I've been talking to the contractors who spray small and steep fields for farmers. They want a crop-spraying hexacopter that one person can bring in a pickup, fill, fly and hose down at night. Count on 3,000 a year, sold through farm machinery dealers.

It has to carry 16 litres (16 kg) and hover ten minutes with a full tank on one battery. The tank should be empty before the battery is, and one pass from 2 m above the crop should cover at least 4 m. With battery and empty tank I want no more than 21.5 kg. If one motor quits, it must still come down under control. It flies its rows by itself, so it needs to hold its height over the crop and notice obstacles ahead and behind. Packed up, it lies in a 1.8 by 1.2 m load bed. Packing up, and changing tank or battery, is done in gloves without tools. Expect pesticide, fertiliser, dust, sun, and landings of 3 g on rough ground with a full tank.

The contractors already own batteries and we have to take them: 44.4 V, 22 Ah, 102 by 150 by 205 mm without the handle, 6 kg, with a 400 A plug that faces down. I'd like to build the machine for about $3,000 without the battery. We're a plastics and light-metal shop that moulds, casts and turns. Our moulds have no unscrewing cores, and assembly is by hand.

---

**What the full tank asks of six rotors**

My weight estimate is 24.5 kg with battery and empty tank, which is over the target. I size everything for that: 40.5 kg at take-off is 397 N, or 66 N per rotor. For control in gusts I want about twice that, so each rotor gives 150 N at full throttle on a charged battery: 900 N in all, 2.3 times the weight.

If a motor quits, the controller also throttles back the one opposite. The other four then carry 99 N each, well under 150 N, and two of them turn each way, so their torques still cancel.

The worst arm load is full thrust at the end of a long arm: 150 N × 0.606 m = 91 N m at the fold. On a 3 g landing each of four legs takes 40.5 × 9.81 × 3 / 4 = 298 N.

**A frame with a hole for the tank**

The liquid must hang near the middle of the rotors, or the balance shifts as it drains. A tank slung underneath would do that, but changing it means lifting the machine. So the tank drops in from above, and the frame leaves a hole for it.

Two moulded frames stand 143 mm apart, joined by two aluminium box beams with 200 mm between them. The tank's lower body, 131 by 180 mm, passes through, and its shoulder rests on the beams. The battery stands behind it in the rear frame. Aluminium decks, 3 mm thick, close both frames and tie the arm roots together. A moulded carbon shell would be lighter, but hand lay-up at 3,000 a year doesn't fit the cost aim.

**Six arms that pack round a tank**

Arms that fold down would be simplest, but the low hinges stand 505 mm above the ground and the long arms reach 606 mm from hinge to rotor. The arms therefore fold sideways, along the body.

They must cross, so they stand at three heights: 505, 528 and 551 mm. The front and rear long arms lie one above the other with 46 mm between axes, which leaves 11 mm between 35 mm tubes. The short nose and tail arms are only 23 mm from either, so flat hinges would make them collide. Their roots are rolled by 8 degrees, so the nose arm dips under the folded rear left arm and the tail arm climbs over the front left one.

Clips hold the long arms: a 31 mm throat on a 35 mm tube. Hard rubber washers in the hinges hold the short ones.

**A fold without play**

A plain latch would let the arm rattle as it wears. Here the knuckle at the arm's end lies in a cradle on the root, and a threaded sleeve (M42 × 2) pulls a cone over both. The cone narrows by 2.6 mm in diameter over 24 mm, a half-angle of 3.1 degrees, so it locks itself. The sleeve can run 5 mm further than it sits, which takes up 0.27 mm of radial wear. An O-ring drags on the tube so that the sleeve doesn't creep.

The tube is bought carbon, 35 by 32 mm. Where it leaves the knuckle it sees 150 N × 542 mm / 1,268 mm³ = 64 MPa, low against some 500 MPa for woven carbon.

Root and knuckle are die-cast, 18,000 of each a year, then turned where they fit. Turned over, the same castings serve arms that fold the other way, so one pair of dies is enough.

**Rotors and motors**

Propellers of 762 mm leave at least 43 mm between neighbouring tips. Each needs 2.2 N m at 2,920 rpm in hover; the motor is rated at 2.5 N m. At full thrust the torque rises to 2.2 × 150 / 66 = 5.0 N m, against a 6 N m peak. With one motor out the four others need 3.3 N m, above their rating, so that is for landing only. Direct drive avoids a gearbox in the spray. The shaft runs in two 6900 bearings.

The blades are glass-filled nylon, moulded in two hands. Carbon blades would be stiffer but dearer.

**Getting 16 litres out**

Four 110-degree flat-fan nozzles of size 015 pass about 0.59 L/min each at 3 bar, 2.4 L/min together. That empties the tank in under seven minutes, and a 5 L/min diaphragm pump has room to spare.

A boom across the body would be in the way when packing. Instead a fork with two nozzles hangs under each front pod, about 750 mm to either side, where the rotor drives the spray down.

The tank is rotationally moulded HDPE with a 3 mm wall; blowing would thin the shoulders too much. The filler necks are moulded separately and welded on. Without unscrewing cores, the threads of necks and caps are chased on the lathe.

**Current and leads**

Hover draws 4,900 W / 44.4 V = 110 A. At the controllers' limit six motors take 6 × 65 = 390 A, just inside the 400 A plug. The battery docks in a socket on a rear board. From there 10 mm² feeders run inside the beams to two front boards.

Motor leads run inside the arm tubes, cross each fold near its middle in a braid, and have a loose coil in the tube for slack. The speed controllers are potted, and each is bonded to its die-cast pod cover, which sheds the heat.

**Standing on rough ground**

Legs of 18 by 15 mm tube in 7075-T6 aluminium splay 19 degrees onto skids 526 mm apart. Cross tubes tie the legs at 220 mm height. Below the tie a leg bends by 298 N × 71 mm = 21 N m, or 71 MPa. The cross tubes also carry the radars: one ahead, one behind and one looking down.

On rough ground one leg may take it all, which makes 4 × 71 = 284 MPa. Two tied legs sway alike, so the tie then passes on 449 N, if the tees are taken as hinges. That bends the opposite leg at its socket by 449 N × 259 mm = 116 N m, or 392 MPa. The usual 6061-T6 yields at about 240 MPa, 7075-T6 at about 450 MPa, and it adds only 16 g in all. It corrodes sooner, so the legs are anodised after drilling.

**Assembly and service**

1. Front boards go into the front frame, then beams, rear frame, leg sockets, rear board and arm roots.
2. Landing gear and arms follow. The decks close once the leads are plugged in.
3. Electronics, covers, tank and battery come next, and the blades last.

The M5 screws that pass through the nylon frames run in steel sleeves, so that the nylon doesn't creep under them.

To change the tank, the user gives two catches a quarter turn, parts a self-sealing hose coupling and pulls two plugs. The handle leaves 41 mm for gloved fingers. The battery has one thumb latch. To pack up, the user unscrews six sleeves by about eight turns each and folds rear pair, tail, front pair and nose, in that order.

**Check against the brief**

- 16 L and 16 kg: met for volume, as 16 L reach to a finger under the necks' lips, and for thrust, which is 2.3 times the weight. The cast folds are to be tested at 91 N m.
- Ten minutes' hover: to be tested. 85% of 977 Wh at 4,900 W gives 10.2 minutes, so there is no slack.
- Tank empty before the battery: met on nozzle ratings, under seven minutes against 10.2.
- 4 m strip: to be tested. One fan alone spreads 5.7 m from 2 m up, but downwash narrows it.
- 21.5 kg: missed. The estimate is 24.5 kg, 14% over. Before release it must lose what metal leg sockets, stronger skids and a second stop add, as the hover has no slack for it, and 3 kg more unless the buyer accepts that excess.
- Landing with a motor out: thrust suffices; control is to be tested.
- Rows, height over the crop and obstacles: an RTK receiver and three radars are fitted; to be tested.
- 1.8 by 1.2 m bed: met, at about 1.6 by 0.85 m with the blades laid lengthwise. Without its battery it weighs 18.5 kg; whether one person can load it is to be tried.
- No tools, gloves on: no tools are needed; the sleeves, catches, hose coupling, plugs, battery latch and strap are to be tried in gloves.
- Existing battery: met for voltage. A pack of 102 by 150 mm down to its foot jams, as the bay's rails leave 101.6 by 149.6 mm there: missed until they are set back. The plug is drawn facing down from a nose that reaches 33 mm behind the case, 136 mm above its foot; the socket must move if real packs differ. The latch also needs two M3 threads and a recess in the pack's side, to be checked on the contractors' packs. For packs without them a strap comes in the box. Its two flat steel hooks are hung under the rear deck's edges before the pack goes down, which then keeps them there, and a cam buckle tightens it by hand.
- 3 g landing on rough ground: straight down on four legs, two or one, the leg tubes hold. Missed if one leg takes it all, because of the nylon sockets: 116 N m / 25 mm = 4.6 kN at two screws is too much for a 4.5 mm flange, and half the load, when one skid lands first, isn't shown to hold. Metal sockets with their screws further apart have to be worked out, for 116 N m inward and, on the landing leg, 1,192 N × 160 mm − 116 N m = 75 N m outward. The skids, still 6061-T6, bend too if the load comes in at the middle of a foam sleeve, 87 mm beyond the tee: 1,192 N × 87 mm = 104 N m, or 350 MPa. They have to be of 7075-T6 like the legs, which adds 10 g. A blow on their very tips makes 1,192 N × 155 mm = 185 N m, or 623 MPa, too much even then, so the ends must also be shortened or stiffened, and tested. Sockets and tees are to be tested, also with drag along the skids.
- Chemicals, dust, sun and hosing: to be tested. Boards are varnished and trays drain, but the motors' bearings are open ones and have to be sealed.
- $3,000: not costed, nor are the hours to assemble 3,000 a year by hand; both have to be worked out before release. Moulded frames and blades, shared castings and bought straight tube serve it.

Some weak spots remain. The rear board carries the motors' rated current continuously, but their peak only for seconds. Before it overheats beside the battery, the flight controller cuts the total to 6 × 27 = 162 A, after five seconds. As power grows with thrust to the power of 1.5, that still lifts (162 / 110)^(2/3) = 1.3 times the weight. There is no separate stop relay: a stick command stops the motors, and the battery's switch cuts the supply. That switch lies inside the ring of turning blades, so a safe stop is missed if the flight controller fails. A second stop button with its own receiver must shut down the speed controllers even then. Its line to all six has to be worked out, as their only signal leads come from the flight controller, and a false stop in flight has to be ruled out. The folded nose and tail arms are held by friction alone; they need a strap or clips unless that is shown to hold on rough roads.

The model that follows leaves out the loose battery strap, and has neither the wider battery bay, the metal leg sockets, the stronger skids, the sealed motor bearings nor the second stop yet. It can't be released until bay, sockets, skids, bearings and stop are made, cost and assembly hours are worked out, and the weight is settled with the buyer.

design.py (build123d, millimetres) builds the pieces and their assembly, and ends with product, the parts list, where each made piece names the folder of its shop programs. Its other words: bodies: what moves as one, the first standing still; joins: how the copies of a body hold; joints: a tree, each at 0 in the pose drawn; followers: pushed along until they touch; cables: drawn only; order: each copy with the way it comes from, and how far; show: about six seconds of the product at work; limbs: a latch, tab or flap that bends as part of its piece; carries: the load of its use; yearly: how many are made in a year; spec: the ratings, loads, sizes and flows of such a product; drives: what moves each axis; tools: tool points with their payload; balances: it walks, flies, swims or balances. Part 1 of 4:

FILE: design.py
"""Crop-spraying hexacopter: 16 L tank, six folding arms, two spray forks. The nose points to -x."""
import functools
import math

from build123d import *


# ---- Layout: the arms stand at three heights, so that they fold across each other
LOW, MID, HIGH = 505, 528, 551
LONG_ARM, SHORT_ARM = 606, 425  # fold to rotor axis
ARMS = {  # fold station x, y, z; heading; length; side it folds to; spin (1: anticlockwise from above)
    "nose": (-317, 0, MID, 180, SHORT_ARM, 1, 1),
    "front left": (-210, -186, LOW, 251, LONG_ARM, 1, -1),
    "rear left": (191, -188, HIGH, 292, LONG_ARM, -1, 1),
    "tail": (287, 0, MID, 0, SHORT_ARM, -1, -1),
    "rear right": (191, 188, HIGH, 68, LONG_ARM, 1, 1),
    "front right": (-210, 186, LOW, 109, LONG_ARM, -1, -1),
}
FRONT_PAIR, REAR_PAIR = ("front left", "front right"), ("rear left", "rear right")
SHORT_PAIR, ROLL = ("nose", "tail"), -8  # their roots are rolled, so that the nose folds under the long arms and the tail over them
DRAFT, CAST_DRAFT = 1, 1.5  # degrees
LEAD_IN = 0.5
CLEAR = {3: 3.4, 4: 4.5, 5: 5.5}  # clearance holes for M3 to M5
PILOT = {2.9: 2.3, 3.5: 2.8}  # pilot holes for tapping screws

# ---- Arm fold, along the arm from its station
TUBE_D, TUBE_BORE = 35, 32
ROOT_D, ROOT_BORE, ROOT_HALF, ROOT_TAIL, ROOT_FACE = 45, 38, 23, -70, -24
ROOT_ROWS = (-35, -63)
ROOT_SCREWS = [(u, v) for u in ROOT_ROWS for v in (-26, 26)]
COLUMN_D, COLUMN_THREAD, ROOT_WIDE = 10, 11, 32
BUTT, CRADLE_END, CRADLE_BORE, CONE_FROM, CONE_D = 12, 43, 39.1, 19, 45.4
CRADLE_D, CRADLE_FLARE = 48, (0, 8)  # the root swells to the cradle's diameter between these places
CRADLE_LIP, LIP_SLANT = 3, 12  # its lips reach this far past the middle at the tip, and widen toward the foot
LOCK_D, LOCK_PITCH, LOCK_FROM, TAKE_UP = 42, 2, 45, 5  # M42 x 2; the sleeve can run TAKE_UP further than it sits
PIVOT_V, PIVOT_D, LUG_R, LUG_HALF, EAR_R, EAR_TOP, FOLD = 30.5, 8, 9.5, 12, 9, 20, 115  # ISO 7379 8 x 40
DRAG_D, DRAG_T, DRAG_GAP = 16, 2, 1.6  # the rubber drag washers of blades and tank catches, free and squeezed
FOLD_WASHER_T, WASHER_SINK, EAR_GAP, EAR_RAMP = 3, 0.8, 1.6, 15  # the folds' harder ones sit in the lug, and the ears ride up on them
KNUCKLE_D, KNUCKLE_END, TUBE_STOP, BOND = 39, 64, 15, 0.15  # BOND: the epoxy's thickness round the tube
CRADLE_FOOT, CHEEK_FROM, CHEEK_TO, CHEEK_V = 3, 22.5, 40.5, 11  # the radius at the cradle's foot; the knuckle's share of the lock cone
HAUNCH_D = 46  # what ties the cheek to the ears' web, below the turned cone
DOWELS, DOWEL_D, DOWEL_L, DOWEL_TOP = (27, 35), 4, 8, 22.8  # through cheek and tube, under the sleeve
BUNG_U, LOOM_D = -16, 10  # the bung in the root's bore, and the braid that it guides over the fold
SLEEVE_D, SLEEVE_FROM, SLEEVE_TO, SLEEVE_TAPER = 51, CONE_FROM + TAKE_UP, 80, 11
RING_CORD, RING_U, RING_GROOVE, RING_WIDE = 1.5, 77.5, 37.6, 2  # O-ring 35 x 1.5 in the sleeve's nose
HOSE_CLIP_U = 238

# ---- Motor pod, from the rotor axis at the arm's height
POD_R, POD_WALL, POD_TOP, POD_LOW, POD_EDGE = 43.5, 2.5, 7, -22, 7
CLAMP_R, CLAMP_FROM, CLAMP_TO, TUBE_END, CLAMP_GAP, CLAMP_BOSS = 20.5, -100, -46, -49, 0.3, 8
CLAMP_HEEL, PEG_U, PEG_D = 12, -79, 6  # where the halves begin to meet; the pegs that set the rotor upright on its tube
CLAMP_SCREWS = [(u, v) for u in (-90, -68) for v in (-23, 23)]
POD_SCREWS = [(21, v) for v in (-29, 29)]
ROD_U, ADAPTER_HOLES = -9, [(u, v) for u in (-10, 10) for v in (-25, 25)]
ADAPTER_SCREWS = [(ROD_U + u, v) for u, v in ADAPTER_HOLES]
MOTOR_PCD, MOTOR_SPIGOT, PHASE_HOLE, LAMP_U = 36, 26, (-9, 31), -30
MOTOR_SCREWS = [(MOTOR_PCD / 2 * math.cos(a), MOTOR_PCD / 2 * math.sin(a)) for a in (math.radians(45 + 90 * k) for k in range(4))]
ESC, ESC_END, POD_DRAINS = (52, 36, 14), -22, [(11, -24), (11, 24)]

# ---- Motor
STATOR_D, STATOR_BORE, STATOR_FROM, STATOR_TO, TEETH, POLES = 81, 46, 11.5, 31.5, 36, 40
BELL_D, RING_BORE, MAGNET_BORE, RING_FROM, RING_TO, BELL_TOP = 89, 85.8, 81.8, 9, 34.5, 38.5
SHAFT_D, BEARING_D, BEARING_W, INNER_RING_D = 10, 22, 6, 13.8  # ball bearing 6900
BASE_TOP, HUB_TOP, MOTOR_THREAD, WAVE_ROOM = 33, 49, 11, 1

# ---- Propeller
PROP_R, BLADE_PIVOT, EYE_R, EYE_T, PAD_TOP, CLAMP_T = 381, 27, 11, 6, 44, 2
BUSH_D, BUSH_L, WASHER_T = 8, 12, 1  # the pivot's bush and its two PTFE washers, which a drag washer presses
CLAMP_Z = PAD_TOP + 2 * WASHER_T + EYE_T + DRAG_GAP
BLADE_Z, BLADE_FOLD, CONING = PAD_TOP + WASHER_T + EYE_T / 2, 90, 8  # the tips stand CONING above the roots
BLADE_ROWS = [  # from the pivot; leading edge; trailing edge; pitch angle; thickness; height of the tail, as thin as the nylon fills
    (14, 11, -11, 0, 6, 5.6), (32, 11, -12, 4, 5.8, 3.2), (52, 12, -18, 11, 5.2, 1.2), (75, 13, -28, 15.5, 4.8, 0.8), (100, 14, -33, 16.5, 4.6, 0.8),
    (135, 14, -33, 14.5, 4.2, 0.8), (175, 13, -30, 13, 3.8, 0.8), (220, 12, -26, 11.5, 3.3, 0.8), (265, 10, -22, 10.5, 2.8, 0.8),
    (305, 9, -17, 9.5, 2.4, 0.8), (338, 7, -14, 9, 2, 0.8), (PROP_R - BLADE_PIVOT, 4, -9, 8.5, 1.6, 0.8)]
CAMBER, CAMBER_PITCH = 0.05, 9  # of the chord; it fades toward the eye, where the pitch is less than this
AEROFOIL = [(0, 0, 0), (0.03, 0.5, 0.66), (0.12, 0.84, 0.98), (0.33, 1, 1), (0.66, 0.68, 1), (1, 0, 1)]  # along the chord: shares of thickness and tail

# ---- Centre frame
WALL, DECK_T = 3, 3
FLOOR, FRONT_RIM, REAR_RIM = LOW - ROOT_HALF, LOW + ROOT_HALF, HIGH + ROOT_HALF
SEAT = MID - ROOT_HALF  # where the nose and tail roots stand
FRAME_Y, FRONT_BACK, REAR_FRONT, SPONSON = 129, -81, 62, 36
GUSSET_SLOPE = 45  # under the back wall of each rear sponson
BEAM_Y, BEAM_W, BEAM_H, BEAM_WALL, BEAM_END = 112.5, 25, 46, 2.5, 143
LEG_X, LEG_BOLT = 113, 20
BLOCK_HALF, BLOCK_FLANGE, BLOCK_WEB, BLOCK_PLAY = 26, 8, 7, 0.1  # in each end of a beam
SEAT_Y, SEAT_RIB, SEAT_RIB_AT = {"nose": (-38, 38), "tail": (-38, 30)}, 2.6, 7.7  # the ribbed hollows under the nose and tail roots
LIMITER_D = 8  # steel sleeves, which keep the roots', piers' and beams' screws from crushing the nylon
POST_SECTION, BRIDGE_HALF, BRIDGE_FOOT, BRIDGE_WALL, BRIDGE_TOP = (50, 12), 20, 4, 3, 8  # what ties the rear deck to beams and tail root
PIER, PIER_SCREWS = (-266, -239, 37.9, 52.4), [(x, y) for x in (-259, -246) for y in (-45, 45)]  # what ties the nose to the front deck
SADDLE_X, SADDLE_WEB, SADDLE_FOOT = (-288, -238), 35.5, (50, 8)  # the nose bridge
DRAIN_D, CHIN_DRAINS, BAY_DRAINS, TRAY_DRAINS = 4, [(-216, -10), (-216, 10)], [(90, 0), (148, 0)], [(150, -93), (150, 93)]
NOSE = [(-308, 0), (-290, 80), (-205, 128), (-180, 131)]  # the rim, from the tip backward
NOSE_BREAK, NOSE_SLOPE, CHIN_Z, CHIN_BACK = -186, 26, 448, -132
TAIL = [(272, 0), (266, 47), (238, 66), (220, 110), (205, FRAME_Y)]
BAY_Y, BAY_BACK, BAY_FLOOR, BAY_WALL_Y, BAY_PLAY = 77, 172, 453, 84, 0.8
NOSE_SCREW, SIDE_SCREW, LEDGE_Z = (-284, 61), (-LEG_X, 113), 578
REAR_SCREWS = [(103, 104), (178, 150), (250, 40)]
CLIP_X, CLIP_HOLES, CLIP_Y, CLIP_W = LEG_X, (-10, 10), 216, 16
FRONT_FOLD, REAR_FOLD, NOSE_FOLD, TAIL_FOLD = 111, 114.8, 114.4, 111.1  # degrees, until the arm lies in its clip or at its neighbour's root
SIDE_DRAFT, CLIP_DROOP = 0.6, 0.9  # a clip stands square on the drafted wall, so its jaw hangs this much lower
CAMERA_X, CAMERA_TOP, CAMERA_SCREW, METER_X, METER_SCREW = -274, 482, 14, -110, 10
FLOOR_WAY_Y, FLOOR_WAY_D, TAIL_WAY, TAIL_WAY_D, CAMERA_WAY, RECESS_BACK = 74, 20, (196, 86), 8, (-6, 473), -246  # cable ways

# ---- Covers
COVER_WALL = 2
RIM_SEAL_T, RIM_SEAL_GAP = 1.5, 1  # the foam under the front cover's rim, free and squeezed
RIDGE_TOP, CREASE_TOP, COVER_CORNER, COVER_BACK, BACK_SLOPE = (-166, 0, 674), (-153, 73, 648), (-186, 130), (-83, 127), 30
REAR_COVER_Z, RAIL_FROM, RAIL_TOP, HUMP_TOP, POCKET_Z, POCKET_BACK, TAIL_TIP = 580.5, 85, 606, 617, 590, 213, 278
WING = [(121, 127), (171, 190), (214, 174), (221, 112), (170, 100)]
ANTENNA_U, ANTENNA_TOP, POST_H, POST_FOOT, POST_SCREW = -47, 635, 48, 4, 14
FRONT_RADIO, REAR_RADIO, RADIO_HOLE = (-228, -80), (204, -80), 6.5  # a radio antenna on each side of the tank

# ---- Tank
TANK_X, TANK_WALL, TANK_Y, TANK_BACK, TANK_SEAT, TANK_TOP, TANK_BOTTOM = -22, 3, 145, 59, 531, 738, 192
CROWN_Z, LEDGE = 754, (558, 572, 2)  # where the shoulder's facets run to; the band at the foot of each side
SUMP_X, SUMP_Y = (-76, 55), 90
COLLAR_Z, TANK_PLAY, GUIDE_Z = 492, 3, 517  # the collar, and the foam strips round it that take up its moulding tolerance
GROOVE_Y, GROOVE_Z, GROOVE_SLOPE = 74, (476.5, 484), 30  # along each side under it, for a catch
CATCH_Y, CATCH_T, CATCH_R, CATCH_NOSE, CATCH_GRIP, CATCH_LUG, CATCH_BUSH = 111, 4.2, 10, 35, 42, 6, 6  # turn-buttons under the beams
RIVET_NUT = (7, 11)  # M5
NECK_D, NECK_TILT, NECK_PITCH, CAP_D, CAP_H, CAP_AT = 88, 35, 4, 112, 28, (139, 766)
CAP_WALL, THREAD_TOP, THREAD_END, STUB_TOP, STUB_D, SPIGOT_L = 2.5, -8.5, -22, -41, 86, 9  # from the cap's top
SEAL_D, SEAL_SEAT, SEAL_BORE, SEAL_T, SQUEEZE, PAD, PAD_T = 84.2, 83.4, 75, 2, 0.2, (110, 16), TANK_SEAT - FRONT_RIM
VENT_STEM, VENT_HOLE, VENT_PCD = 3, 2, 9  # under the cap's umbrella valve
HANDLE_D, HANDLE_FOOT, HANDLE_KNEE = 22, (44, 718), (64, 790)  # four gloved fingers pass: 88 by 41
TANK_MID, PORT_Y, PORT_D, FOOT_X, FOOT_Y, FOOT_Z = -12, 50, 20, 51, 72, 146
BOSS_D, BOSS_FLANGE, BOSS_L = 30, (38, 2), 13  # the bosses welded under its two ports, M30 outside and M20 inside
PUMP_SCREWS = [(x, y) for x in (-30, 30) for y in (-27, 27)]

# ---- Battery and boards
BATTERY, BATTERY_X, BATTERY_Z, DOCK_X = (102, 150, 205), 119, BAY_FLOOR + PAD_T, 193
LATCH_W, LATCH_T, LATCH_ROOT, LATCH_TOP, LATCH_ROOM = 32, 3, 54, 166, 11  # on the pack's right side, from its foot
LATCH_FOOT, LATCH_SCREWS = 28, [(0, -6), (0, -21)]  # from its root
LATCH_BITE, LATCH_PLAY, LATCH_RAMP, LATCH_OPEN = 3.5, 0.5, 23, 3.6  # its hook under the rear deck's edge
DOCK, DOCK_GASKET, GASKET_T, POST_Y, POST_D = (23, 47), (31, 55), 2, 17, 8  # the battery's socket, and its two posts in the rear board
BOARD_T, REAR_BOARD, FRONT_BOARD = 2.4, (36, 150), (80, 44)
REAR_BOARD_AT, FRONT_BOARD_AT = (196, SEAT + 7), (-192, 31, CHIN_Z + WALL + 7)
REAR_BOARD_HOLES, FRONT_BOARD_HOLES = [(x, y) for x in (-13, 13) for y in (-70, 70)], [(-35, 0), (35, 0)]
SIDE_PLUGS, TAIL_PLUG, FRONT_PLUGS, AUX_PLUG = [(0, -46), (0, 46)], (10, 0), [(-22, 0), (-7, 0)], (7, 0)
REAR_INLET, REAR_FEEDS, FRONT_FEED = (DOCK_X - REAR_BOARD_AT[0], 0), [(0, -62), (0, 62)], (22, 0)
XT90_PINS, XT30_PINS, FEEDER_PINS, POST_PINS = (10.9, 5.2), (5, 1.8), (12, 5.5), (2 * POST_Y, POST_D + 0.2)  # pitch and hole
BOARD_PILOT = 8.5
RATED_AMPS, PEAK_AMPS = 27, 65  # each motor, for good and at its driver's limit

# ---- Landing gear
GEAR_D, GEAR_WALL, LEG_Y, SPLAY, SKID_Z, SKID_HALF, CROSS_Z = 18, 1.5, 103, 19, 15, 290, 220
FOAM_D, FOAM_BORE, FOAM_L, SOCKET_L, SOCKET_T, LEG_PIN = 30, 17.5, 136, 52, 4.5, 36
SOCKET_HOLE = 8.3  # a leg socket slips over two long limiters, which stand out of the frame's floor
TEE_RUN, TEE_STEM, TEE_WALL, TEE_SCREW, TEE_GAP = 22, 38, 3, 15, 0.2
TIE_BOLT, TIE_SEAT = 27, 12.2  # each cross tee is bolted through leg and tube, so that the tie cannot creep out
SKID_PEG = 4.2  # in each half of a skid tee, so that the skid cannot slide in a landing
BRACKET_T, BRACKET_Y, BRACKET_NECK, BRACKET_BOLT, BRACKET_LOW, BRACKET_TOP, BRACKET_LEG = 2, 54, 34, 46, -17, 60, 27
RADAR_SCREWS, TERRAIN_SCREWS = [(y, z) for y in (-25, 25) for z in (20, 50)], [(19, y) for y in (-22, 22)]

# ---- Spray forks
ROD_D, FORK_Z, FORK_HALF, FORK_DROP, FORK_T, STEM_D = 14, 340, 98, 48, 7, 11
ADAPTER_L, ROD_PIN, FORK_PEG, FORK_HUB, FORK_SCREWS = 26, 18, 16, 28, [(20, -10), (80, -39)]


# ======== Modelling helpers
def tan(degrees):
    return math.tan(math.radians(degrees))


def polar(length, degrees):
    return length * math.cos(math.radians(degrees)), length * math.sin(math.radians(degrees))


def both_sides(half):
    """A symmetric outline from its +y half."""
    return half + [(x, -y) for x, y in reversed(half) if y]


def facet(point, normal):
    return Vector(point), Vector(normal).normalized()


def facet_through(a, b, c, outward):
    normal = (Vector(b) - Vector(a)).cross(Vector(c) - Vector(a))
    return facet(a, normal if normal.dot(Vector(outward)) > 0 else -normal)


def mirrored(facets):
    return facets + [(Vector(p.X, -p.Y, p.Z), Vector(n.X, -n.Y, n.Z)) for p, n in facets]


def sides(outline, z, lean):
    """Walls on a convex outline at height z, which lean inward below it by lean degrees (above it, if negative)."""
    pairs = list(zip(outline, outline[1:] + outline[:1]))
    hand = math.copysign(1, sum(a[0] * b[1] - a[1] * b[0] for a, b in pairs))
    return [facet((*a, z), (hand * (b[1] - a[1]), hand * (a[0] - b[0]), -math.dist(a, b) * tan(lean))) for a, b in pairs]


def oblong(x0, x1, y0, y1):
    return [(x0, y0), (x1, y0), (x1, y1), (x0, y1)]


def above(z):
    return [facet((0, 0, z), (0, 0, -1))]


def below(z):
    return [facet((0, 0, z), (0, 0, 1))]


def cell(facets, inset=0, edge=0):
    """The convex solid inside these facets, drawn in by inset, its edges rounded."""
    solid = Solid.make_box(2000, 2000, 2000, Plane((-1000, -1000, -900)))
    for point, normal in facets:
        solid = solid.split(Plane(point - normal * (edge or inset), z_dir=normal), Keep.BOTTOM)
    return solid.offset_3d([], edge - inset, kind=Kind.ARC) if edge else solid


def block(outline, root, tip, draft=DRAFT):
    """A drafted prism on a convex outline, which narrows from its root to its tip."""
    return cell(sides(outline, root, math.copysign(draft, root - tip)) + above(min(root, tip)) + below(max(root, tip)))


def rib(a, b, root, tip, thick, draft=0.5):
    """A straight rib from a to b, of that thickness at its root."""
    nx, ny = ((a[1] - b[1]) / math.dist(a, b) * thick / 2, (b[0] - a[0]) / math.dist(a, b) * thick / 2)
    return block([(a[0] + nx, a[1] + ny), (b[0] + nx, b[1] + ny), (b[0] - nx, b[1] - ny), (a[0] - nx, a[1] - ny)], root, tip, draft)


def pin(at, root, tip, d, draft=0):
    """An upright boss or hole, d across at its tip and wider toward its root."""
    plane, high = Plane((*at, root), z_dir=(0, 0, tip - root)), abs(tip - root)
    return Solid.make_cone(d / 2 + high * tan(draft), d / 2, high, plane) if draft else Solid.make_cylinder(d / 2, high, plane)


def lead_in(z, d):
    """The chamfer at the mouth of a bore that opens downward at this height."""
    return Solid.make_cone(d / 2 + LEAD_IN, d / 2 - LEAD_IN, 2 * LEAD_IN, Plane((0, 0, z)))


def rod(a, b, d):
    return Solid.make_cylinder(d / 2, (Vector(b) - Vector(a)).length, Plane(a, z_dir=Vector(b) - Vector(a)))


def slab(x0, x1, y0, y1, z0, z1, edge=0):
    solid = Solid.make_box(x1 - x0, y1 - y0, z1 - z0, Plane((x0, y0, z0)))
    return solid.fillet(edge, solid.edges()) if edge else solid


def outline_face(points, plane=Plane.XY):
    return Face(Wire.make_polygon([plane.from_local_coords(p) for p in points]))


def spun(profile, axis=Axis.Z):
    """A solid of revolution from (radius, place along the axis)."""
    return Solid.revolve(Face(Wire.make_polygon([(r, 0, s) if axis == Axis.Z else (s, r, 0) for r, s in profile])), 360, axis)


def cut(*solids):
    add(list(solids), mode=Mode.SUBTRACT)


def station(arm):
    x, y, z, heading = ARMS[arm][:4]
    return Pos(x, y, z) * Rot(0, 0, heading)


def plan(arm, u, v):
    """A point of an arm, seen from above."""
    point = (station(arm) * Pos(u, v)).position
    return point.X, point.Y


def root_place(arm):
    return station(arm) * Rot(ROLL * (arm in SHORT_PAIR), 0, 0)


def root_screws(*arms, z=-ROOT_HALF - WALL / 2):
    """Where the roots' screws pass that height of their arms, seen from above."""
    return [tuple((root_place(arm) * Pos(u, v, z)).position)[:2] for arm in arms for u, v in ROOT_SCREWS]


def beam_screws(end):
    return [(end * LEG_X + dx, side * BEAM_Y) for side in (-1, 1) for dx in (-LEG_BOLT, LEG_BOLT)]


def pair(x, y):
    return [(x, -y), (x, y)]


# ======== Centre frame
NOSE_RIM = facet((NOSE_BREAK, 0, FRONT_RIM + DECK_T), (tan(NOSE_SLOPE), 0, 1))


def rim_z(x):
    return FRONT_RIM + DECK_T + max(NOSE_BREAK - x, 0) * tan(NOSE_SLOPE)


def sponson(arm, top, inset=0):
    """The channel in which a diagonal arm's root lies; its room is open at the outer end."""
    seat = ARMS[arm][2] - ROOT_HALF
    outline = [plan(arm, u, v) for u, v in oblong(-100, ROOT_FACE + 4 * inset, -SPONSON, SPONSON)]
    return cell(sides(outline, seat, DRAFT) + above(seat - WALL) + below(top + 40 * inset), inset)


def gusset(arm):
    """Carries a rear sponson's back wall down into the frame's side."""
    back = -math.copysign(SPONSON, ARMS[arm][1])
    edge = Plane(station(arm) * Pos(ROOT_FACE - 2, 0, -ROOT_HALF - WALL) * Rot(0, -GUSSET_SLOPE, 0))
    outline = [plan(arm, u, v) for u, v in oblong(ROOT_ROWS[1], ROOT_FACE, back, 0)]
    return cell(sides(outline, FRONT_RIM, DRAFT) + below(FRONT_RIM - 1) + above(SEAT - WALL) + [facet(edge.origin, -edge.z_dir)])


def root_window(arm, reach=0):
    """The opening through which the nose or tail root is pushed in."""
    return root_place(arm) * Rot(0, 90, 0) * cell(sides(oblong(-ROOT_HALF - 1.5, ROOT_HALF, -ROOT_WIDE - 1, ROOT_WIDE + 1), -32,
                                                        0.6) + above(-32) + below(reach))


def under_seat(arm, depth):
    """All that lies this far or more under the rolled seat of the nose or tail root."""
    plane = Plane(root_place(arm) * Pos(0, 0, -ROOT_HALF - depth))
    return [facet(plane.origin, plane.z_dir)]


def seat_ribs(arm, bottom, places):
    """Ribs across the hollow under a seat, beside its rows of screws."""
    left, right = SEAT_Y[arm]
    return [rib((x, left - 1), (x, right + 1), SEAT + 5, CHIN_Z, SEAT_RIB) & cell(under_seat(arm, 1) + bottom) for x,
            y in (plan(arm, u, 0) for u in places)]


KEEL_END = Plane(root_place("tail") * Pos(-58, 0, -2 * ROOT_HALF - 1) * Rot(0, -26, 0))
KEEL_BOTTOM = above(FLOOR - WALL) + [facet(KEEL_END.origin, -KEEL_END.z_dir)]  # it runs out toward the tail
RIB_PLACES = [u + way * SEAT_RIB_AT for u in ROOT_ROWS for way in (1, -1)]


def pier_hollows(inset=0):
    """Beside the nose root, hollow piers stand up to the deck."""
    return [cell(sides([(x, side * y) for x, y in oblong(*PIER)], SEAT, -DRAFT) + above(430) + below(FRONT_RIM - WALL), -inset) for side in (-1, 1)]


@functools.cache
def front_body(inset=0):
    """The front frame's outside or, with an inset, the room in it."""
    rim = [(x, y, rim_z(x)) for x, y in NOSE]
    leans = (4, 9, 3)
    cheeks = [facet_through(a, b, (a[0] + tan(lean) * 100 * (b[1] - a[1]) / math.dist(a[:2], b[:2]),
                                   a[1] - tan(lean) * 100 * (b[0] - a[0]) / math.dist(a[:2], b[:2]), a[2] - 100), (-1, 1, 0))
              for a, b, lean in zip(rim, rim[1:], leans)]
    hull = mirrored(cheeks) + [facet((NOSE[-1][0], 0, 0), (1, 0, 0))] + above(FLOOR - WALL) + (below(700) if inset else [NOSE_RIM])
    chin = sides(both_sides([(-292, 30), (-276, 74), (-225, 84), (CHIN_BACK, 74)]), FLOOR + 4,
                 24) + mirrored(cheeks) + above(CHIN_Z) + below(FLOOR + 4 + inset)
    tray = sides(oblong(-200, FRONT_BACK, -FRAME_Y, FRAME_Y), FLOOR, SIDE_DRAFT) + above(FLOOR - WALL) + below(FRONT_RIM + 40 * inset)
    tray += mirrored([facet((-200, 100, FLOOR), (-1, 1, -0.05))])
    with BuildPart() as p:
        add([cell(hull, inset), cell(chin, inset), cell(tray, inset), *(sponson(arm, FRONT_RIM, inset) for arm in FRONT_PAIR)])
        # the camera's recess, whose roof is the nose root's seat, and the two flutes under the cover's screws
        cut(cell(sides(oblong(-340, RECESS_BACK, *SEAT_Y["nose"]), SEAT, -DRAFT) + above(430) + under_seat("nose", WALL), -inset))
        cut(*pier_hollows(inset))
        for x, y in pair(*NOSE_SCREW):
            cut(cell(sides(oblong(-340, x + 4, y - 5, y + 5), LEDGE_Z, -DRAFT) + above(430) + below(LEDGE_Z - 7), -inset))
    return p.part


def camera_way(reach=1):
    return rod((RECESS_BACK - reach, *CAMERA_WAY), (RECESS_BACK + WALL + 1, *CAMERA_WAY), 6)


def beam_notches():
    return [block(oblong(FRONT_BACK - 8, FRONT_BACK + 8, y - BEAM_W / 2 - 0.7, y + BEAM_W / 2 + 0.7), FRONT_RIM + 1, FLOOR, 0.6)
            for y in (-BEAM_Y, BEAM_Y)]


FRONT_BOARD_SCREWS = [(FRONT_BOARD_AT[0] + x, side * FRONT_BOARD_AT[1] + y) for side in (-1, 1) for x, y in FRONT_BOARD_HOLES]


def front_board_pilots():
    return [pin(at, FRONT_BOARD_AT[2], FRONT_BOARD_AT[2] - BOARD_PILOT, PILOT[2.9]) for at in FRONT_BOARD_SCREWS]


def seat_holes(arm):
    """Square to the rolled seat of the nose or tail root."""
    return [root_place(arm) * pin(at, -ROOT_HALF + 1, -ROOT_HALF - WALL - 1, LIMITER_D) for at in ROOT_SCREWS]


def front_moulding():
    z0 = FRONT_BOARD_AT[2]
    with BuildPart() as p:
        add(front_body())
        cut(front_body(WALL), *(sponson(arm, 600) & cell(above(FRONT_RIM)) for arm in FRONT_PAIR))
        # ribs and bosses
        add([rib((CHIN_BACK + 6, -96), (CHIN_BACK + 6, 96), FLOOR - 1, FLOOR + 14, 2.4),
             *(rib((CHIN_BACK + 6, y), (FRONT_BACK - 1.5, y), FLOOR - 1, FLOOR + 12, 2.4) for y in (-45, 0, 45))])
        add([block(oblong(-CLIP_X - 15, -CLIP_X + 15, side * (BEAM_Y + BEAM_W / 2 + 0.02), side * (FRAME_Y - 1)), FLOOR - 1, LOW + 8, 0.5)
             for side in (-1, 1)])
        add([pin(at, CHIN_Z + 1, z0, 6.5, DRAFT) for at in FRONT_BOARD_SCREWS])
        add([pin(at, LEDGE_Z - 5, LEDGE_Z, 8, DRAFT) for at in pair(*NOSE_SCREW)])
        cut(*front_board_pilots(), *(pin(at, LEDGE_Z, LEDGE_Z - 8, 4) for at in pair(*NOSE_SCREW)))
        cut(root_window("nose"), *beam_notches(), *(pin(at, FRONT_RIM + 1, FRONT_RIM - 4, LIMITER_D) for at in PIER_SCREWS))
        cut(*(pin(at, FLOOR + 0.5, FLOOR - 4, LIMITER_D) for at in beam_screws(-1) + root_screws(*FRONT_PAIR)))
        add([web.cut(*pier_hollows()) for web in seat_ribs("nose", above(CAMERA_TOP + 1), RIB_PLACES[:-1])])
        add([pin(at, SEAT + 3, CAMERA_TOP, 7.2, DRAFT) & cell(under_seat("nose", 1)) for at in pair(CAMERA_X, CAMERA_SCREW)])
        cut(*(pin(at, CAMERA_TOP, SEAT - WALL - 2, PILOT[3.5] - 0.2, 0.6) for at in pair(CAMERA_X, CAMERA_SCREW)),
            *(pin(at, FLOOR + 1, FLOOR - 4, CLEAR[3]) for at in pair(METER_X, METER_SCREW)))
        cut(*(pin(at, FLOOR + 1, FLOOR - 4, FLOOR_WAY_D) for at in pair(METER_X, FLOOR_WAY_Y)), camera_way())
        cut(*clip_holes(-1), *(pin(at, CHIN_Z, CHIN_Z + WALL, DRAIN_D) for at in CHIN_DRAINS))
    return p.part


def make_front_frame():
    with BuildPart() as p:
        add(front_moulding())
        cut(*seat_holes("nose"))
    return p.part


def clip_holes(end):
    """Cross holes for the arm clips."""
    return [clip_place(end, side) * rod((LOW - MID, -WALL - 1.5, z), (LOW - MID, 1, z), CLEAR[4]) for side in (-1, 1) for z in CLIP_HOLES]


def clip_place(end, side):
    """A clip's foot on the frame's side wall: its x points up at the front and down at the rear, its y outward."""
    return Location(Plane((end * CLIP_X, side * (FRAME_Y + (MID - FLOOR) * tan(SIDE_DRAFT)), MID + CLIP_DROOP),
                          x_dir=(0, -end * side * tan(SIDE_DRAFT), -end), z_dir=(end * side, 0, 0)))


@functools.cache
def rear_body(inset=0):
    """The rear frame's outside or, with an inset, the room in it."""
    top = below(REAR_RIM + 40 * inset)
    tray = sides(oblong(REAR_FRONT, BAY_BACK + WALL, -FRAME_Y, FRAME_Y), FLOOR, SIDE_DRAFT) + above(FLOOR - WALL) + top
    tray[3] = facet((REAR_FRONT, 0, REAR_RIM), (-1, 0, -tan(SIDE_DRAFT)))
    well = [tray[1], tray[3]] + mirrored([facet((0, BAY_Y + WALL, BAY_FLOOR), (0, 1, -tan(DRAFT)))]) + above(BAY_FLOOR - WALL) + top
    haunch = sides(both_sides(TAIL[2:] + [(150, FRAME_Y)]), REAR_RIM, 5) + above(SEAT - WALL) + top
    tail = sides(both_sides(TAIL[:3] + [(200, 80)]), REAR_RIM, 3)
    seat_from, (left, right) = ARMS["tail"][0] + RIB_PLACES[-1] + SEAT_RIB / 2, SEAT_Y["tail"]
    keel = [tail[0], tail[-1]] + sides(oblong(seat_from - 4.2 if inset else BAY_BACK, 300, left - WALL, right + WALL + 0.4), SEAT, DRAFT)
    keel += above(SEAT - 14) + below(SEAT + 4) if inset else KEEL_BOTTOM + below(SEAT - 1)
    with BuildPart() as p:
        add([cell(facets, inset) for facets in (tray, well, haunch, tail + above(SEAT - WALL) + top, keel)])
        # the hollows in the keel, one of them under the tail root's seat, and under each sponson, for the roots' screws
        cut(cell(sides([(seat_from, left), (258.5, left), (263, 0), (259.5, right), (seat_from, right)], SEAT,
                       -DRAFT) + above(430) + under_seat("tail", WALL), -inset))
        if not inset:
            cut(block(oblong(BAY_BACK + WALL + 1, seat_from - 3.6, left, right), FLOOR - WALL - 1, SEAT - WALL))
            add([gusset(arm) for arm in REAR_PAIR])
        for arm in REAR_PAIR:
            cut(cell(sides([plan(arm, u, v) for u, v in oblong(-71, 0, -33, 33)], FRONT_RIM, -DRAFT) + above(430) + below(FRONT_RIM - WALL), -inset))
        add([sponson(arm, REAR_RIM, inset) for arm in REAR_PAIR])
    return p.part


def beam_window(y, reach=10):
    return Pos(REAR_FRONT, y, LOW) * Rot(0, -90, 0) * cell(sides(oblong(-BEAM_H / 2, BEAM_H / 2 + 0.5, -BEAM_W / 2 - 0.3, BEAM_W / 2 + 0.3), -4.2,
        0.6) + above(-4.2) + below(reach))


def rear_moulding():
    x0, z0 = REAR_BOARD_AT
    board_screws = [(x0 + x, y) for x, y in REAR_BOARD_HOLES]
    with BuildPart() as p:
        add(rear_body())
        cut(rear_body(WALL))
        # the battery bay's walls, which reach the deck and so part it from the board; its rails, and the board's bosses
        add([rib((REAR_FRONT + 2.4, y), (BAY_BACK + 2, y), FLOOR - 1, REAR_RIM, 3.4) for y in (-BAY_WALL_Y, BAY_WALL_Y)])
        add(rib((BAY_BACK + 2.4, -BAY_WALL_Y - 2), (BAY_BACK + 2.4, BAY_WALL_Y + 2), SEAT - 1, REAR_RIM, 3))
        reach, flank = (size / 2 - 1 + BAY_PLAY for size in BATTERY[:2])
        near, far = BATTERY_X - reach, BATTERY_X + reach
        rails = [*(((BATTERY_X + dx, side * flank), (BATTERY_X + dx, side * (BAY_WALL_Y + 1))) for dx in (-40, 24) for side in (-1, 1)),
                 *(((a, y), (b, y)) for a, b in ((near, REAR_FRONT + 0.5), (far, BAY_BACK + 3)) for y in (-30, 30))]
        add([rib(a, b, BAY_FLOOR - 1, REAR_RIM - 2, 3.6) & rear_body(WALL / 3) for a, b in rails])
        add([pin(at, SEAT - 1, z0, 6.5, DRAFT) for at in board_screws])
        cut(*(pin(at, z0, z0 - BOARD_PILOT, PILOT[2.9]) for at in board_screws))
        add(seat_ribs("tail", KEEL_BOTTOM, RIB_PLACES[1:-1]))
        cut(root_window("tail"), beam_window(-BEAM_Y), beam_window(BEAM_Y))
        cut(*(pin(at, FLOOR + 1, FLOOR - 4, LIMITER_D) for at in beam_screws(1)), *(pin(at, FLOOR, FLOOR - WALL, DRAIN_D) for at in TRAY_DRAINS))
        cut(*(pin(at, FRONT_RIM + 1, FRONT_RIM - 4, LIMITER_D) for at in root_screws(*REAR_PAIR)))
        cut(pin(TAIL_WAY, SEAT + 1, SEAT - 4, TAIL_WAY_D))
        cut(*clip_holes(1), *(pin(at, BAY_FLOOR, BAY_FLOOR - WALL, DRAIN_D) for at in BAY_DRAINS))
    return p.part


def make_rear_frame():
    with BuildPart() as p:
        add(rear_moulding())
        cut(*seat_holes("tail"))
    return p.part


def post_screws():
    return [plan(arm, ANTENNA_U, v) for arm in FRONT_PAIR for v in (-POST_SCREW, POST_SCREW)]


def deck_corners(arm):
    """The end of a sponson, rear corner first."""
    return sorted((plan(arm, ROOT_FACE, v) for v in (-SPONSON, SPONSON)), reverse=True)


FRONT_DECK_TAPS = pair(*SIDE_SCREW) + post_screws()
DOCK_SCREWS = pair(DOCK_X, 32)
REAR_DECK_TAPS = [at for screw in REAR_SCREWS for at in pair(*screw)]


BRIDGE_X, BRIDGE_Y = ARMS["tail"][0] + sum(ROOT_ROWS) / 2, 3.5
BRIDGE_SCREWS = [(BRIDGE_X + dx, BRIDGE_Y) for dx in (-12, 12)]


def make_front_deck():
    """Ties the two front roots and the nose to each other and to the beams, and carries the controller."""
    with BuildPart() as p:
        with BuildSketch():
            Polygon(*both_sides([(FRONT_BACK, FRAME_Y), (-152, FRAME_Y), *deck_corners("front right"), (-218, 108), (-268, 60), (-268, 37),
                                 (-238, 37), (-228, 44), (-196, 44)]), align=None)
            fillet(vertices(), 3)
            with Locations(*root_screws(*FRONT_PAIR), *beam_screws(-1), *PIER_SCREWS):
                Circle(CLEAR[5] / 2, mode=Mode.SUBTRACT)
            with Locations(*FRONT_DECK_TAPS):
                Circle(1.5, mode=Mode.SUBTRACT)
            with Locations(FRONT_RADIO):
                Circle(RADIO_HOLE / 2, mode=Mode.SUBTRACT)
            with Locations((-108, 0)):
                RectangleRounded(24, 150, 8, mode=Mode.SUBTRACT)
        extrude(amount=DECK_T)
    return p.part


def make_rear_deck():
    """Ties the three rear roots to each other and to the beams, shuts the board's tray, and holds the battery's latch and socket."""
    with BuildPart() as p:
        with BuildSketch():
            Polygon(*both_sides([*TAIL[:4], (207, 127), *deck_corners("rear right"), (129, FRAME_Y + 1), (REAR_FRONT + 2, FRAME_Y + 1),
                                 (REAR_FRONT + 2, BAY_Y), (BAY_BACK, BAY_Y)]), align=None)
            fillet(vertices(), 2)
            with Locations(*root_screws(*REAR_PAIR), *beam_screws(1), *BRIDGE_SCREWS):
                Circle(CLEAR[5] / 2, mode=Mode.SUBTRACT)
            with Locations(*REAR_DECK_TAPS):
                Circle(1.5, mode=Mode.SUBTRACT)
            with Locations(*DOCK_SCREWS):
                Circle(CLEAR[3] / 2, mode=Mode.SUBTRACT)
            with Locations(REAR_RADIO):
                Circle(RADIO_HOLE / 2, mode=Mode.SUBTRACT)
            with Locations((DOCK_X, 0)):
                RectangleRounded(DOCK[0] + 1, DOCK[1] + 1, 1, mode=Mode.SUBTRACT)
        extrude(amount=DECK_T)
    return p.part


BEAM_SCREW_X = [end * LEG_X + dx for end in (-1, 1) for dx in (-LEG_BOLT, LEG_BOLT)]
BEAM_CLIP_X = [end * CLIP_X + dx for end in (-1, 1) for dx in CLIP_HOLES]
CATCH_HOLE = (0, CATCH_Y - BEAM_Y)


def make_side_beam():
    """Its +y face looks outward; the feeders run inside."""
    with BuildPart() as p:
        with BuildSketch(Plane.YZ):
            RectangleRounded(BEAM_W, BEAM_H, 3)
            RectangleRounded(BEAM_W - 2 * BEAM_WALL, BEAM_H - 2 * BEAM_WALL, 0.5, mode=Mode.SUBTRACT)
        extrude(amount=BEAM_END, both=True)
        cut(*(pin((x, 0), -BEAM_H, BEAM_H, CLEAR[5]) for x in BEAM_SCREW_X))
        cut(*(pin((x, SIDE_SCREW[1] - BEAM_Y), 0, BEAM_H, 4) for x in (-LEG_X, LEG_X)))  # room for the cover's screw
        cut(*(rod((x, 0, CLIP_DROOP), (x, BEAM_W, CLIP_DROOP), CLEAR[4]) for x in BEAM_CLIP_X))
        cut(pin(CATCH_HOLE, -BEAM_H, 0, RIVET_NUT[0]))
    return p.part


BLOCK_Y, BLOCK_Z = (size / 2 - BEAM_WALL - BLOCK_PLAY for size in (BEAM_W, BEAM_H))
BLOCK_SECTION = both_sides([(BLOCK_Y, BLOCK_Z - 1), (BLOCK_Y - 1, BLOCK_Z), (1 - BLOCK_Y, BLOCK_Z), (-BLOCK_Y, BLOCK_Z - 1),
                            (-BLOCK_Y, BLOCK_Z - BLOCK_FLANGE), (BLOCK_Y - BLOCK_WEB, BLOCK_Z - BLOCK_FLANGE)])


def make_beam_block():
    """Bonded into a beam's end, it takes the screws of leg, deck and clip."""
    with BuildPart() as p:
        with BuildSketch(Plane.YZ):
            Polygon(*BLOCK_SECTION, align=None)
        extrude(amount=BLOCK_HALF, both=True)
        cut(*(pin((x, 0), -BLOCK_Z, BLOCK_Z, 5) for x in (-LEG_BOLT, LEG_BOLT)),
            *(rod((x, 0, CLIP_DROOP), (x, BLOCK_Y, CLIP_DROOP), 4) for x in CLIP_HOLES))
    return p.part


def make_deck_post():
    """Stands between a beam and the rear deck, whose screws pass through it.."""
    with BuildPart() as p:
        with BuildSketch():
            Rectangle(*POST_SECTION)
            with Locations((-LEG_BOLT, 0), (LEG_BOLT, 0)):
                Circle(CLEAR[5] / 2, mode=Mode.SUBTRACT)
        extrude(amount=REAR_RIM - FRONT_RIM)
    return p.part


def on_tail_root(v, up):
    """The y and z of a point over the tail root's top."""
    return tuple((root_place("tail") * Pos(0, v, ROOT_HALF + up)).position)[1:]


def bridge_side(way):
    """Half of the bridge's section, from its top down the outside, round the foot and up the inside."""
    outer, inner = on_tail_root(way * 19, BRIDGE_FOOT), on_tail_root(way * (19 - BRIDGE_WALL), 0)
    return [(outer[0], REAR_RIM), outer, on_tail_root(way * ROOT_WIDE, BRIDGE_FOOT), on_tail_root(way * ROOT_WIDE, 0), inner,
            (inner[0], REAR_RIM - BRIDGE_TOP)]


def bridge_section():
    return bridge_side(1) + bridge_side(-1)[::-1]


def make_tail_bridge():
    """Its feet stand on the rolled tail root and its top meets the deck, so that deck and seat take the arm's bending between them.."""
    with BuildPart() as p:
        with BuildSketch(Plane.YZ.offset(BRIDGE_X)):
            Polygon(*bridge_section()[::-1], align=None)
        extrude(amount=BRIDGE_HALF, both=True)
        cut(*(root_place("tail") * pin(at, ROOT_HALF - 1, ROOT_HALF + BRIDGE_FOOT + 1, CLEAR[5]) for at in ROOT_SCREWS),
            *(pin(at, REAR_RIM, REAR_RIM - BRIDGE_TOP, 5) for at in BRIDGE_SCREWS))
    return p.part


def over_nose_root(y, up):
    """The y and z of a point over the nose root's top."""
    plane = Plane(root_place("nose") * Pos(0, 0, ROOT_HALF + up))
    return y, plane.origin.Z - (y - plane.origin.Y) * plane.z_dir.Y / plane.z_dir.Z


def saddle_side(way):
    """Half of the nose bridge's section, from its top down the outside, round the foot and up the inside."""
    (toe, high), outer, inner, deck = SADDLE_FOOT, way * (SADDLE_WEB + BRIDGE_WALL), way * SADDLE_WEB, FRONT_RIM + DECK_T
    return [over_nose_root(outer, BRIDGE_FOOT), (outer, deck + high), (way * toe, deck + high), (way * toe, deck), (inner, deck),
            over_nose_root(inner, 0)]


def saddle_section():
    return saddle_side(-1) + saddle_side(1)[::-1]


def make_nose_bridge():
    """Lies on the rolled nose root and stands on the deck over the piers, so that deck and seat take the arm's bending between them.."""
    with BuildPart() as p:
        with BuildSketch(Plane.YZ.offset(SADDLE_X[0])):
            Polygon(*saddle_section(), align=None)
        extrude(amount=SADDLE_X[1] - SADDLE_X[0])
        cut(*(root_place("nose") * pin(at, ROOT_HALF - 1, ROOT_HALF + BRIDGE_FOOT + 1, CLEAR[5]) for at in ROOT_SCREWS),
            *(pin(at, FRONT_RIM + DECK_T, FRONT_RIM + DECK_T + SADDLE_FOOT[1], 5) for at in PIER_SCREWS))
    return p.part


def make_dock_gasket():
    """Between the battery socket's flange and the rear deck.."""
    with BuildPart() as p:
        with BuildSketch():
            RectangleRounded(*DOCK_GASKET, 3)
            Rectangle(*DOCK, mode=Mode.SUBTRACT)
        extrude(amount=GASKET_T)
    return p.part


def make_tank_guide():
    with BuildPart() as p:
        Box(*PAD, TANK_PLAY, align=(Align.CENTER, Align.CENTER, Align.MIN))
    return p.part


def make_tank_pad():
    """Two lie under the tank, and two more under the battery.."""
    with BuildPart() as p:
        with BuildSketch():
            RectangleRounded(*PAD, 3)
        extrude(amount=PAD_T)
    return p.part


CLIP_CENTRE, CLIP_FOOT, CLIP_FOOT_HALF = (HIGH - MID, CLIP_Y - FRAME_Y - 0.5), 4, 15
CLIP_BORE, CLIP_THROAT, CLIP_FLARE, JAW_T, JAW_ROOT = TUBE_D + 1.2, 31, 25, 3.5, 7.5


def make_arm_clip():
    """Two sprung jaws on a ribbed strut, which hold a folded arm: each lip reaches 2 mm round the tube."""
    cx, cy = CLIP_CENTRE
    bore, half, x0, x1 = CLIP_BORE, CLIP_W / 2, LOW - MID - 17, LOW - MID + 17
    lip = cy + math.sqrt(bore ** 2 - CLIP_THROAT ** 2) / 2
    strut = [(x0 + 2, 2), (x1 - 2, 2), (cx + 6, cy - bore / 2 - 1), (cx - 5, cy - bore / 2 - 1)]
    with BuildPart() as p:
        for way in (-1, 1):
            add(pin((cx, cy), 0, way * half, bore + 2 * JAW_T, DRAFT))
            add(cell([facet((0, 0, 0), (0, -1, 0)), facet((0, CLIP_FOOT, way * CLIP_HOLES[1]), (0, 1, way * tan(SIDE_DRAFT))),
                      *(facet((x, 0, 0), (w, 0, way * 0.1)) for x, w in ((x0, -1), (x1, 1))), facet((0, 0, 0), (0, 0, -way)),
                      facet((0, 0, way * CLIP_FOOT_HALF), (0, 0, way))]))
            add([rib(strut[0], strut[3], 0, way * 6, 2.8), rib(strut[1], strut[2], 0, way * 6, 2.8)])
        with BuildSketch():
            Polygon(*strut, align=None)
        extrude(amount=1.2, both=True)
        cut(*(pin((cx, cy), tip, 0, bore, 0.6) for tip in (-half - 1, half + 1)))
        mouth = [(cx + way * (CLIP_THROAT / 2 + reach * tan(CLIP_FLARE)), lip + reach) for way, reach in ((-1, -5), (1, -5), (1, 20), (-1, 20))]
        cut(*(block(mouth, tip, 0, 0.6) for tip in (-half - 1, half + 1)))
        cut(*(rod((LOW - MID, -1, z), (LOW - MID, CLIP_FOOT + 1, z), CLEAR[4]) for z in CLIP_HOLES))
    return p.part


# ======== Covers
@functools.cache
def front_cover_body(inset=0):
    tip, shoulder = ((x - 1, y, rim_z(x - 1)) for x, y in NOSE[:2])
    corner, back = (*COVER_CORNER, rim_z(0)), (*COVER_BACK, rim_z(0))
    facets = mirrored([facet_through(tip, shoulder, RIDGE_TOP, (0, 0, 1)), facet_through(shoulder, corner, CREASE_TOP, (0, 1, 1)),
                       facet_through(corner, back, CREASE_TOP, (0, 1, 0)),
                       facet_through(tip, shoulder, (tip[0] + 3, 0, tip[2] + 30), (-1, 0, 0))])
    facets = [(point + Vector(0, 0, 4) * (k % 4 == 0), normal) for k, (point, normal) in enumerate(facets)]
    return cell(facets + [facet(back, (1, 0, tan(BACK_SLOPE)))] + above(500), inset, 3)


def under_front_cover(lift=0):
    """All that lies under the front cover's rim."""
    points = [(-400, rim_z(-400) + lift), (NOSE_BREAK, rim_z(0) + lift), (0, rim_z(0) + lift), (0, 400), (-400, 400)]
    return Solid.extrude(outline_face(points, Plane.XZ.offset(250)), (0, 500, 0))


FRONT_WELLS = [(at, LEDGE_Z) for at in pair(*NOSE_SCREW)] + [(at, rim_z(0)) for at in pair(*SIDE_SCREW)]
COVER_GATE = (COVER_CORNER[0] + 6, COVER_CORNER[1], rim_z(0) + RIM_SEAL_GAP)


def screw_wells(wells, top):
    """The sunk seats of a cover's screws."""
    return [s for at, z in wells for s in (pin(at, top, z + COVER_WALL, 6.4, 0.6), pin(at, z + COVER_WALL, z - 0.01, CLEAR[3]))]


def lead_notches():
    """For the antennas' leads."""
    return [station(arm) * block(oblong(ANTENNA_U - 22, ANTENNA_U - 4, -2.5, 2.5), FRONT_RIM - LOW, FRONT_RIM + DECK_T + 6.5 - LOW)
            for arm in FRONT_PAIR]


def make_front_cover():
    with BuildPart() as p:
        add(front_cover_body())
        cut(front_cover_body(COVER_WALL), under_front_cover(RIM_SEAL_GAP), *lead_notches())
        add([pin(at, z + 70, z, 9.6, 0.6) & front_cover_body(COVER_WALL / 2) for at, z in FRONT_WELLS])
        x, y, z = COVER_GATE
        add(block(oblong(x - 3, x + 3, y - 2.4, y), z, z + 1.8))  # the gate's flat
        cut(*screw_wells(FRONT_WELLS, 640))
    return p.part


def make_rim_seal():
    """Foam tape, stuck to the front cover's rim.."""
    with BuildPart() as p:
        add(front_cover_body() & under_front_cover(RIM_SEAL_T))
        cut(front_cover_body(COVER_WALL), under_front_cover())
    return p.part

@functools.cache
def rear_cover_body(inset=0):
    foot = above(REAR_COVER_Z - 20)
    flank = [facet((0, FRAME_Y, REAR_COVER_Z), (0, 1, 0.06)), facet((0, FRAME_Y - 1, 592), (0, 1, 1))]
    rail = [(at - way * 0.6, way) for at, way in flank] + below(RAIL_TOP) + [facet((0, BAY_Y + 8, REAR_COVER_Z), (0, -1, 0.3)),
        facet((RAIL_FROM, 0, REAR_COVER_Z), (-1, 0, 0.06)), facet((200, 0, 0), (1, 0, 0))] + foot
    hump = mirrored(flank + [facet((214, FRAME_Y, REAR_COVER_Z), (1, 0.45, 0.45)), facet((0, 100, RAIL_TOP), (0, 0.5, 1))]) + below(HUMP_TOP) + foot
    hump += [facet((BAY_BACK + 2, 0, REAR_COVER_Z), (-1, 0, 0.06)), facet((222, 0, HUMP_TOP), (1, 0, 1))]
    tail = sides(both_sides([(TAIL_TIP, 0), (270, 51), (243, 74), (212, 84)]), REAR_COVER_Z,
                 -20) + mirrored([facet((220, 0, HUMP_TOP - 1), (0.36, 0.12, 1))]) + foot
    with BuildPart() as p:
        add([cell(hump, inset, 5), cell(tail, inset, 6), cell(rail, inset, 4), cell(mirrored(rail)[len(rail):], inset, 4)])
        cut(cell(sides(oblong(150, POCKET_BACK, -66, 66), HUMP_TOP, 14) + above(POCKET_Z) + below(660), -inset))
    return p.part


REAR_WELLS = [(at, REAR_RIM + DECK_T) for screw in REAR_SCREWS for at in pair(*screw)]


def dock_opening():
    return block(oblong(DOCK_X - DOCK[0] / 2 - 1, DOCK_X + DOCK[0] / 2 + 1, -DOCK[1] / 2 - 1, DOCK[1] / 2 + 1), POCKET_Z + 1, POCKET_Z - 3)


def make_rear_cover():
    with BuildPart() as p:
        add(rear_cover_body())
        add([block([(x, side * y) for x, y in WING], REAR_COVER_Z, REAR_COVER_Z + 2.5, 20) for side in (-1, 1)])
        add(block(oblong(TAIL_TIP - 2, TAIL_TIP, -3, 3), REAR_COVER_Z, REAR_COVER_Z + 1.8))  # the gate's flat
        cut(rear_cover_body(COVER_WALL), slab(0, 400, -250, 250, 500, REAR_COVER_Z))
        for at, z in REAR_WELLS:
            on_wing = abs(at[1]) > FRAME_Y
            add(pin(at, REAR_COVER_Z + 1, z, 9.6, 0.6) if on_wing else pin(at, z + 40, z, 9.6, 0.6) & rear_cover_body(COVER_WALL / 2))
        cut(*screw_wells(REAR_WELLS, 620), dock_opening())
    return p.part


def post_hollow():
    return [pin((0, 0), 0, POST_H - 3, 12, DRAFT), block(oblong(-12, -5, -2.5, 2.5), 0, 6)]


def make_antenna_post():
    """Hollow, with a notch at its foot through which the lead passes under the cover."""
    with BuildPart() as p:
        with BuildSketch():
            SlotCenterToCenter(2 * POST_SCREW, 12, rotation=90)
        extrude(amount=POST_FOOT)
        add(spun([(0, 0), (9.5, 0), (8.5, POST_H), (0, POST_H)]))
        cut(*post_hollow(), pin((0, 0), POST_H - 3, POST_H, 8.2), *(pin(at, 0, POST_FOOT, CLEAR[3]) for at in pair(0, POST_SCREW)))
    return p.part


# ======== Tank
def neck_place(side):
    """The middle of a cap's top, with z along the neck."""
    return Pos(TANK_X, side * CAP_AT[0], CAP_AT[1]) * Rot(-side * NECK_TILT, 0, 0)


NECK_TOP = -CAP_WALL - SEAL_T * (1 - SQUEEZE)


def drafted(point, normal):
    """A tank face, as two that fall away from the mould's parting."""
    return [facet((TANK_X, *point), Vector(0, *normal).normalized() + Vector(way * tan(DRAFT), 0, 0)) for way in (-1, 1)]


@functools.cache
def tank_body(inset=0):
    """The tank's outside or, with an inset, the room in it."""
    shoulder, crease, crown, brow = (-64, TANK_Y, 692), (-153, 82, 657), (-80, 62, CROWN_Z - 4), (-168, 0, 690)
    upper = mirrored([*drafted((TANK_Y, 600), (1, 0)), *drafted((TANK_Y, 560), (1, -0.8)), *drafted((TANK_Y, 698), polar(1, 90 - NECK_TILT)),
                      facet_through(shoulder, crease, (*shoulder[:2], 560), (0, 1, 0)), facet_through(shoulder, crease, crown, (0, 0, 1)),
                      facet_through(crease, brow, crown, (0, 0, 1)),
                      facet((TANK_BACK, TANK_Y - 16, 0), (1, 1, 0)), facet_through((TANK_BACK, 40, 700), (44, TANK_Y, 680), (20, 70, CROWN_Z),
                          (1, 0, 1))])
    upper += [facet((COVER_BACK[0] + 3, 0, TANK_SEAT), (-1, 0, -tan(BACK_SLOPE))), facet((TANK_BACK, 0, 0), (1, 0, 0)),
              *drafted((0, TANK_TOP), (0, 1)), *above(TANK_SEAT)]
    sump = above(TANK_BOTTOM) + below(GROOVE_Z[0])
    belly = sides(both_sides([(SUMP_X[0], SUMP_Y - 9), (SUMP_X[0] + 10, SUMP_Y - 1), (TANK_X, SUMP_Y), (8, SUMP_Y - 0.5), (28, SUMP_Y - 12)]), 0, 0)
    back = sides(both_sides([(TANK_X, SUMP_Y - 5), (SUMP_X[1] - 8, SUMP_Y - 6), (SUMP_X[1], SUMP_Y - 13)]), 0, 0)
    waist = sides(oblong(SUMP_X[0] + 1, SUMP_X[1] - 1, -GROOVE_Y, GROOVE_Y), 0, 0) + above(GROOVE_Z[0] - 30) + below(TANK_SEAT)
    cove = sides(oblong(SUMP_X[0] + 3, SUMP_X[1] - 3, -GROOVE_Y - 5, GROOVE_Y + 5), 0, 0) + above(GROOVE_Z[0] - 24) + below(COLLAR_Z)
    cove += mirrored([facet((0, GROOVE_Y + 2, GROOVE_Z[0]), (0, 1, 1))])
    reach = BEAM_Y - BEAM_W / 2 - TANK_PLAY
    collar = mirrored([*drafted((reach, COLLAR_Z), (1, 0)), *drafted((GROOVE_Y, GROOVE_Z[1]), (tan(GROOVE_SLOPE), -1))])
    collar += above(GROOVE_Z[0] - 10) + below(TANK_SEAT + 40)
    collar += [facet((wall + 0.5 - way * TANK_PLAY, 0, COLLAR_Z), (way, 0, slope))
               for wall, way in ((FRONT_BACK, -1), (REAR_FRONT, 1)) for slope in (0, -0.7)]
    low, high, proud = LEDGE
    ledge = mirrored([*drafted((TANK_Y + proud, high), (1, 0)), *drafted((TANK_Y + proud, high), (1, 1)),
                      *drafted((TANK_Y + proud, low + 4), (1, -1.2)),
                      facet((shoulder[0] + 4, TANK_Y, 0), (-1, 1, 0)), facet((TANK_BACK - 20, TANK_Y, 0), (1, 1, 0))])
    ledge += [facet((x, 0, 0), (way, 0, 0)) for x, way in ((shoulder[0] - 8, -1), (TANK_BACK - 8, 1))] + above(low - 14) + below(high + 20)
    with BuildPart() as p:
        add(cell(upper, inset, 8))
        for solid in (cell(collar, inset, 6), *(neck_place(side) * pin((0, 0), STUB_TOP - 42, STUB_TOP - inset, STUB_D - 2 * inset)
                                                for side in (-1, 1))):
            add(solid)
            fillet(p.edges(Select.NEW), 2 + inset)
        with BuildLine(Plane.YZ.offset(TANK_X)) as path:
            FilletPolyline(*((side * y, z) for side, (y, z) in ((-1, HANDLE_FOOT), (-1, HANDLE_KNEE), (1, HANDLE_KNEE), (1, HANDLE_FOOT))), radius=16)
        with BuildSketch(Plane(path.line @ 0, z_dir=path.line % 0)):
            Circle(HANDLE_D / 2 - inset)
        sweep(path=path.line)
        fillet(p.edges(Select.NEW), 2 + inset)
        add([cell(waist, inset, 8), cell(cove, inset, 7), cell(belly + sump, inset, 8), cell(back + sump, inset, 7), cell(ledge, inset, 6)])
    return p.part


TANK_PORTS = pair(TANK_MID, PORT_Y)


def make_tank():
    """16 L up to a finger under the necks' lips. Rotationally moulded, as a blown wall would thin to under 0.5 mm at the shoulders."""
    with BuildPart() as p:
        add(tank_body())
        cut(tank_body(TANK_WALL), *(neck_place(side) * pin((0, 0), STUB_TOP, STUB_TOP - TANK_WALL, STUB_D - 2 * TANK_WALL) for side in (-1, 1)))
        cut(*(pin(at, TANK_BOTTOM - 1, TANK_BOTTOM + 5, BOSS_D - 4) for at in TANK_PORTS))
    return p.part


LUG_AT = CAP_D / 2 + 14


def make_filler_neck():
    """Hot-plate welded straight on to the tank's stub; it carries the cap's thread and a lug with an eye. In the cap's coordinates."""
    n, bore, flange, spigot = NECK_D / 2, NECK_D / 2 - 5, STUB_TOP + 3, STUB_D / 2 - TANK_WALL - 0.3
    with BuildPart() as p:
        add(spun([(bore + 0.2, NECK_TOP), (n - 2.8, NECK_TOP), (n - 2.6, THREAD_TOP - 0.2), (n - 0.06, THREAD_TOP - 1.8), (n + 0.06, THREAD_END),
                  (n + 0.4, flange), (n + 6.1, flange), (n + 6.2, STUB_TOP),
                  (spigot, STUB_TOP), (spigot - 0.2, STUB_TOP - SPIGOT_L), (bore - 1.8, STUB_TOP - SPIGOT_L), (bore - 1.7, STUB_TOP),
                  (bore - 0.2, flange)]))
        add([block(oblong(-7, 7, n + 2, LUG_AT + 5), STUB_TOP, flange, 2),
             *(block(oblong(x - 1.3, x + 1.3, LUG_AT - 8, LUG_AT + 4.8), flange - 1, flange + 3, DRAFT) for x in (-5.5, 5.5))])
        cut(pin((0, LUG_AT), STUB_TOP, flange, 3.5))
    return p.part
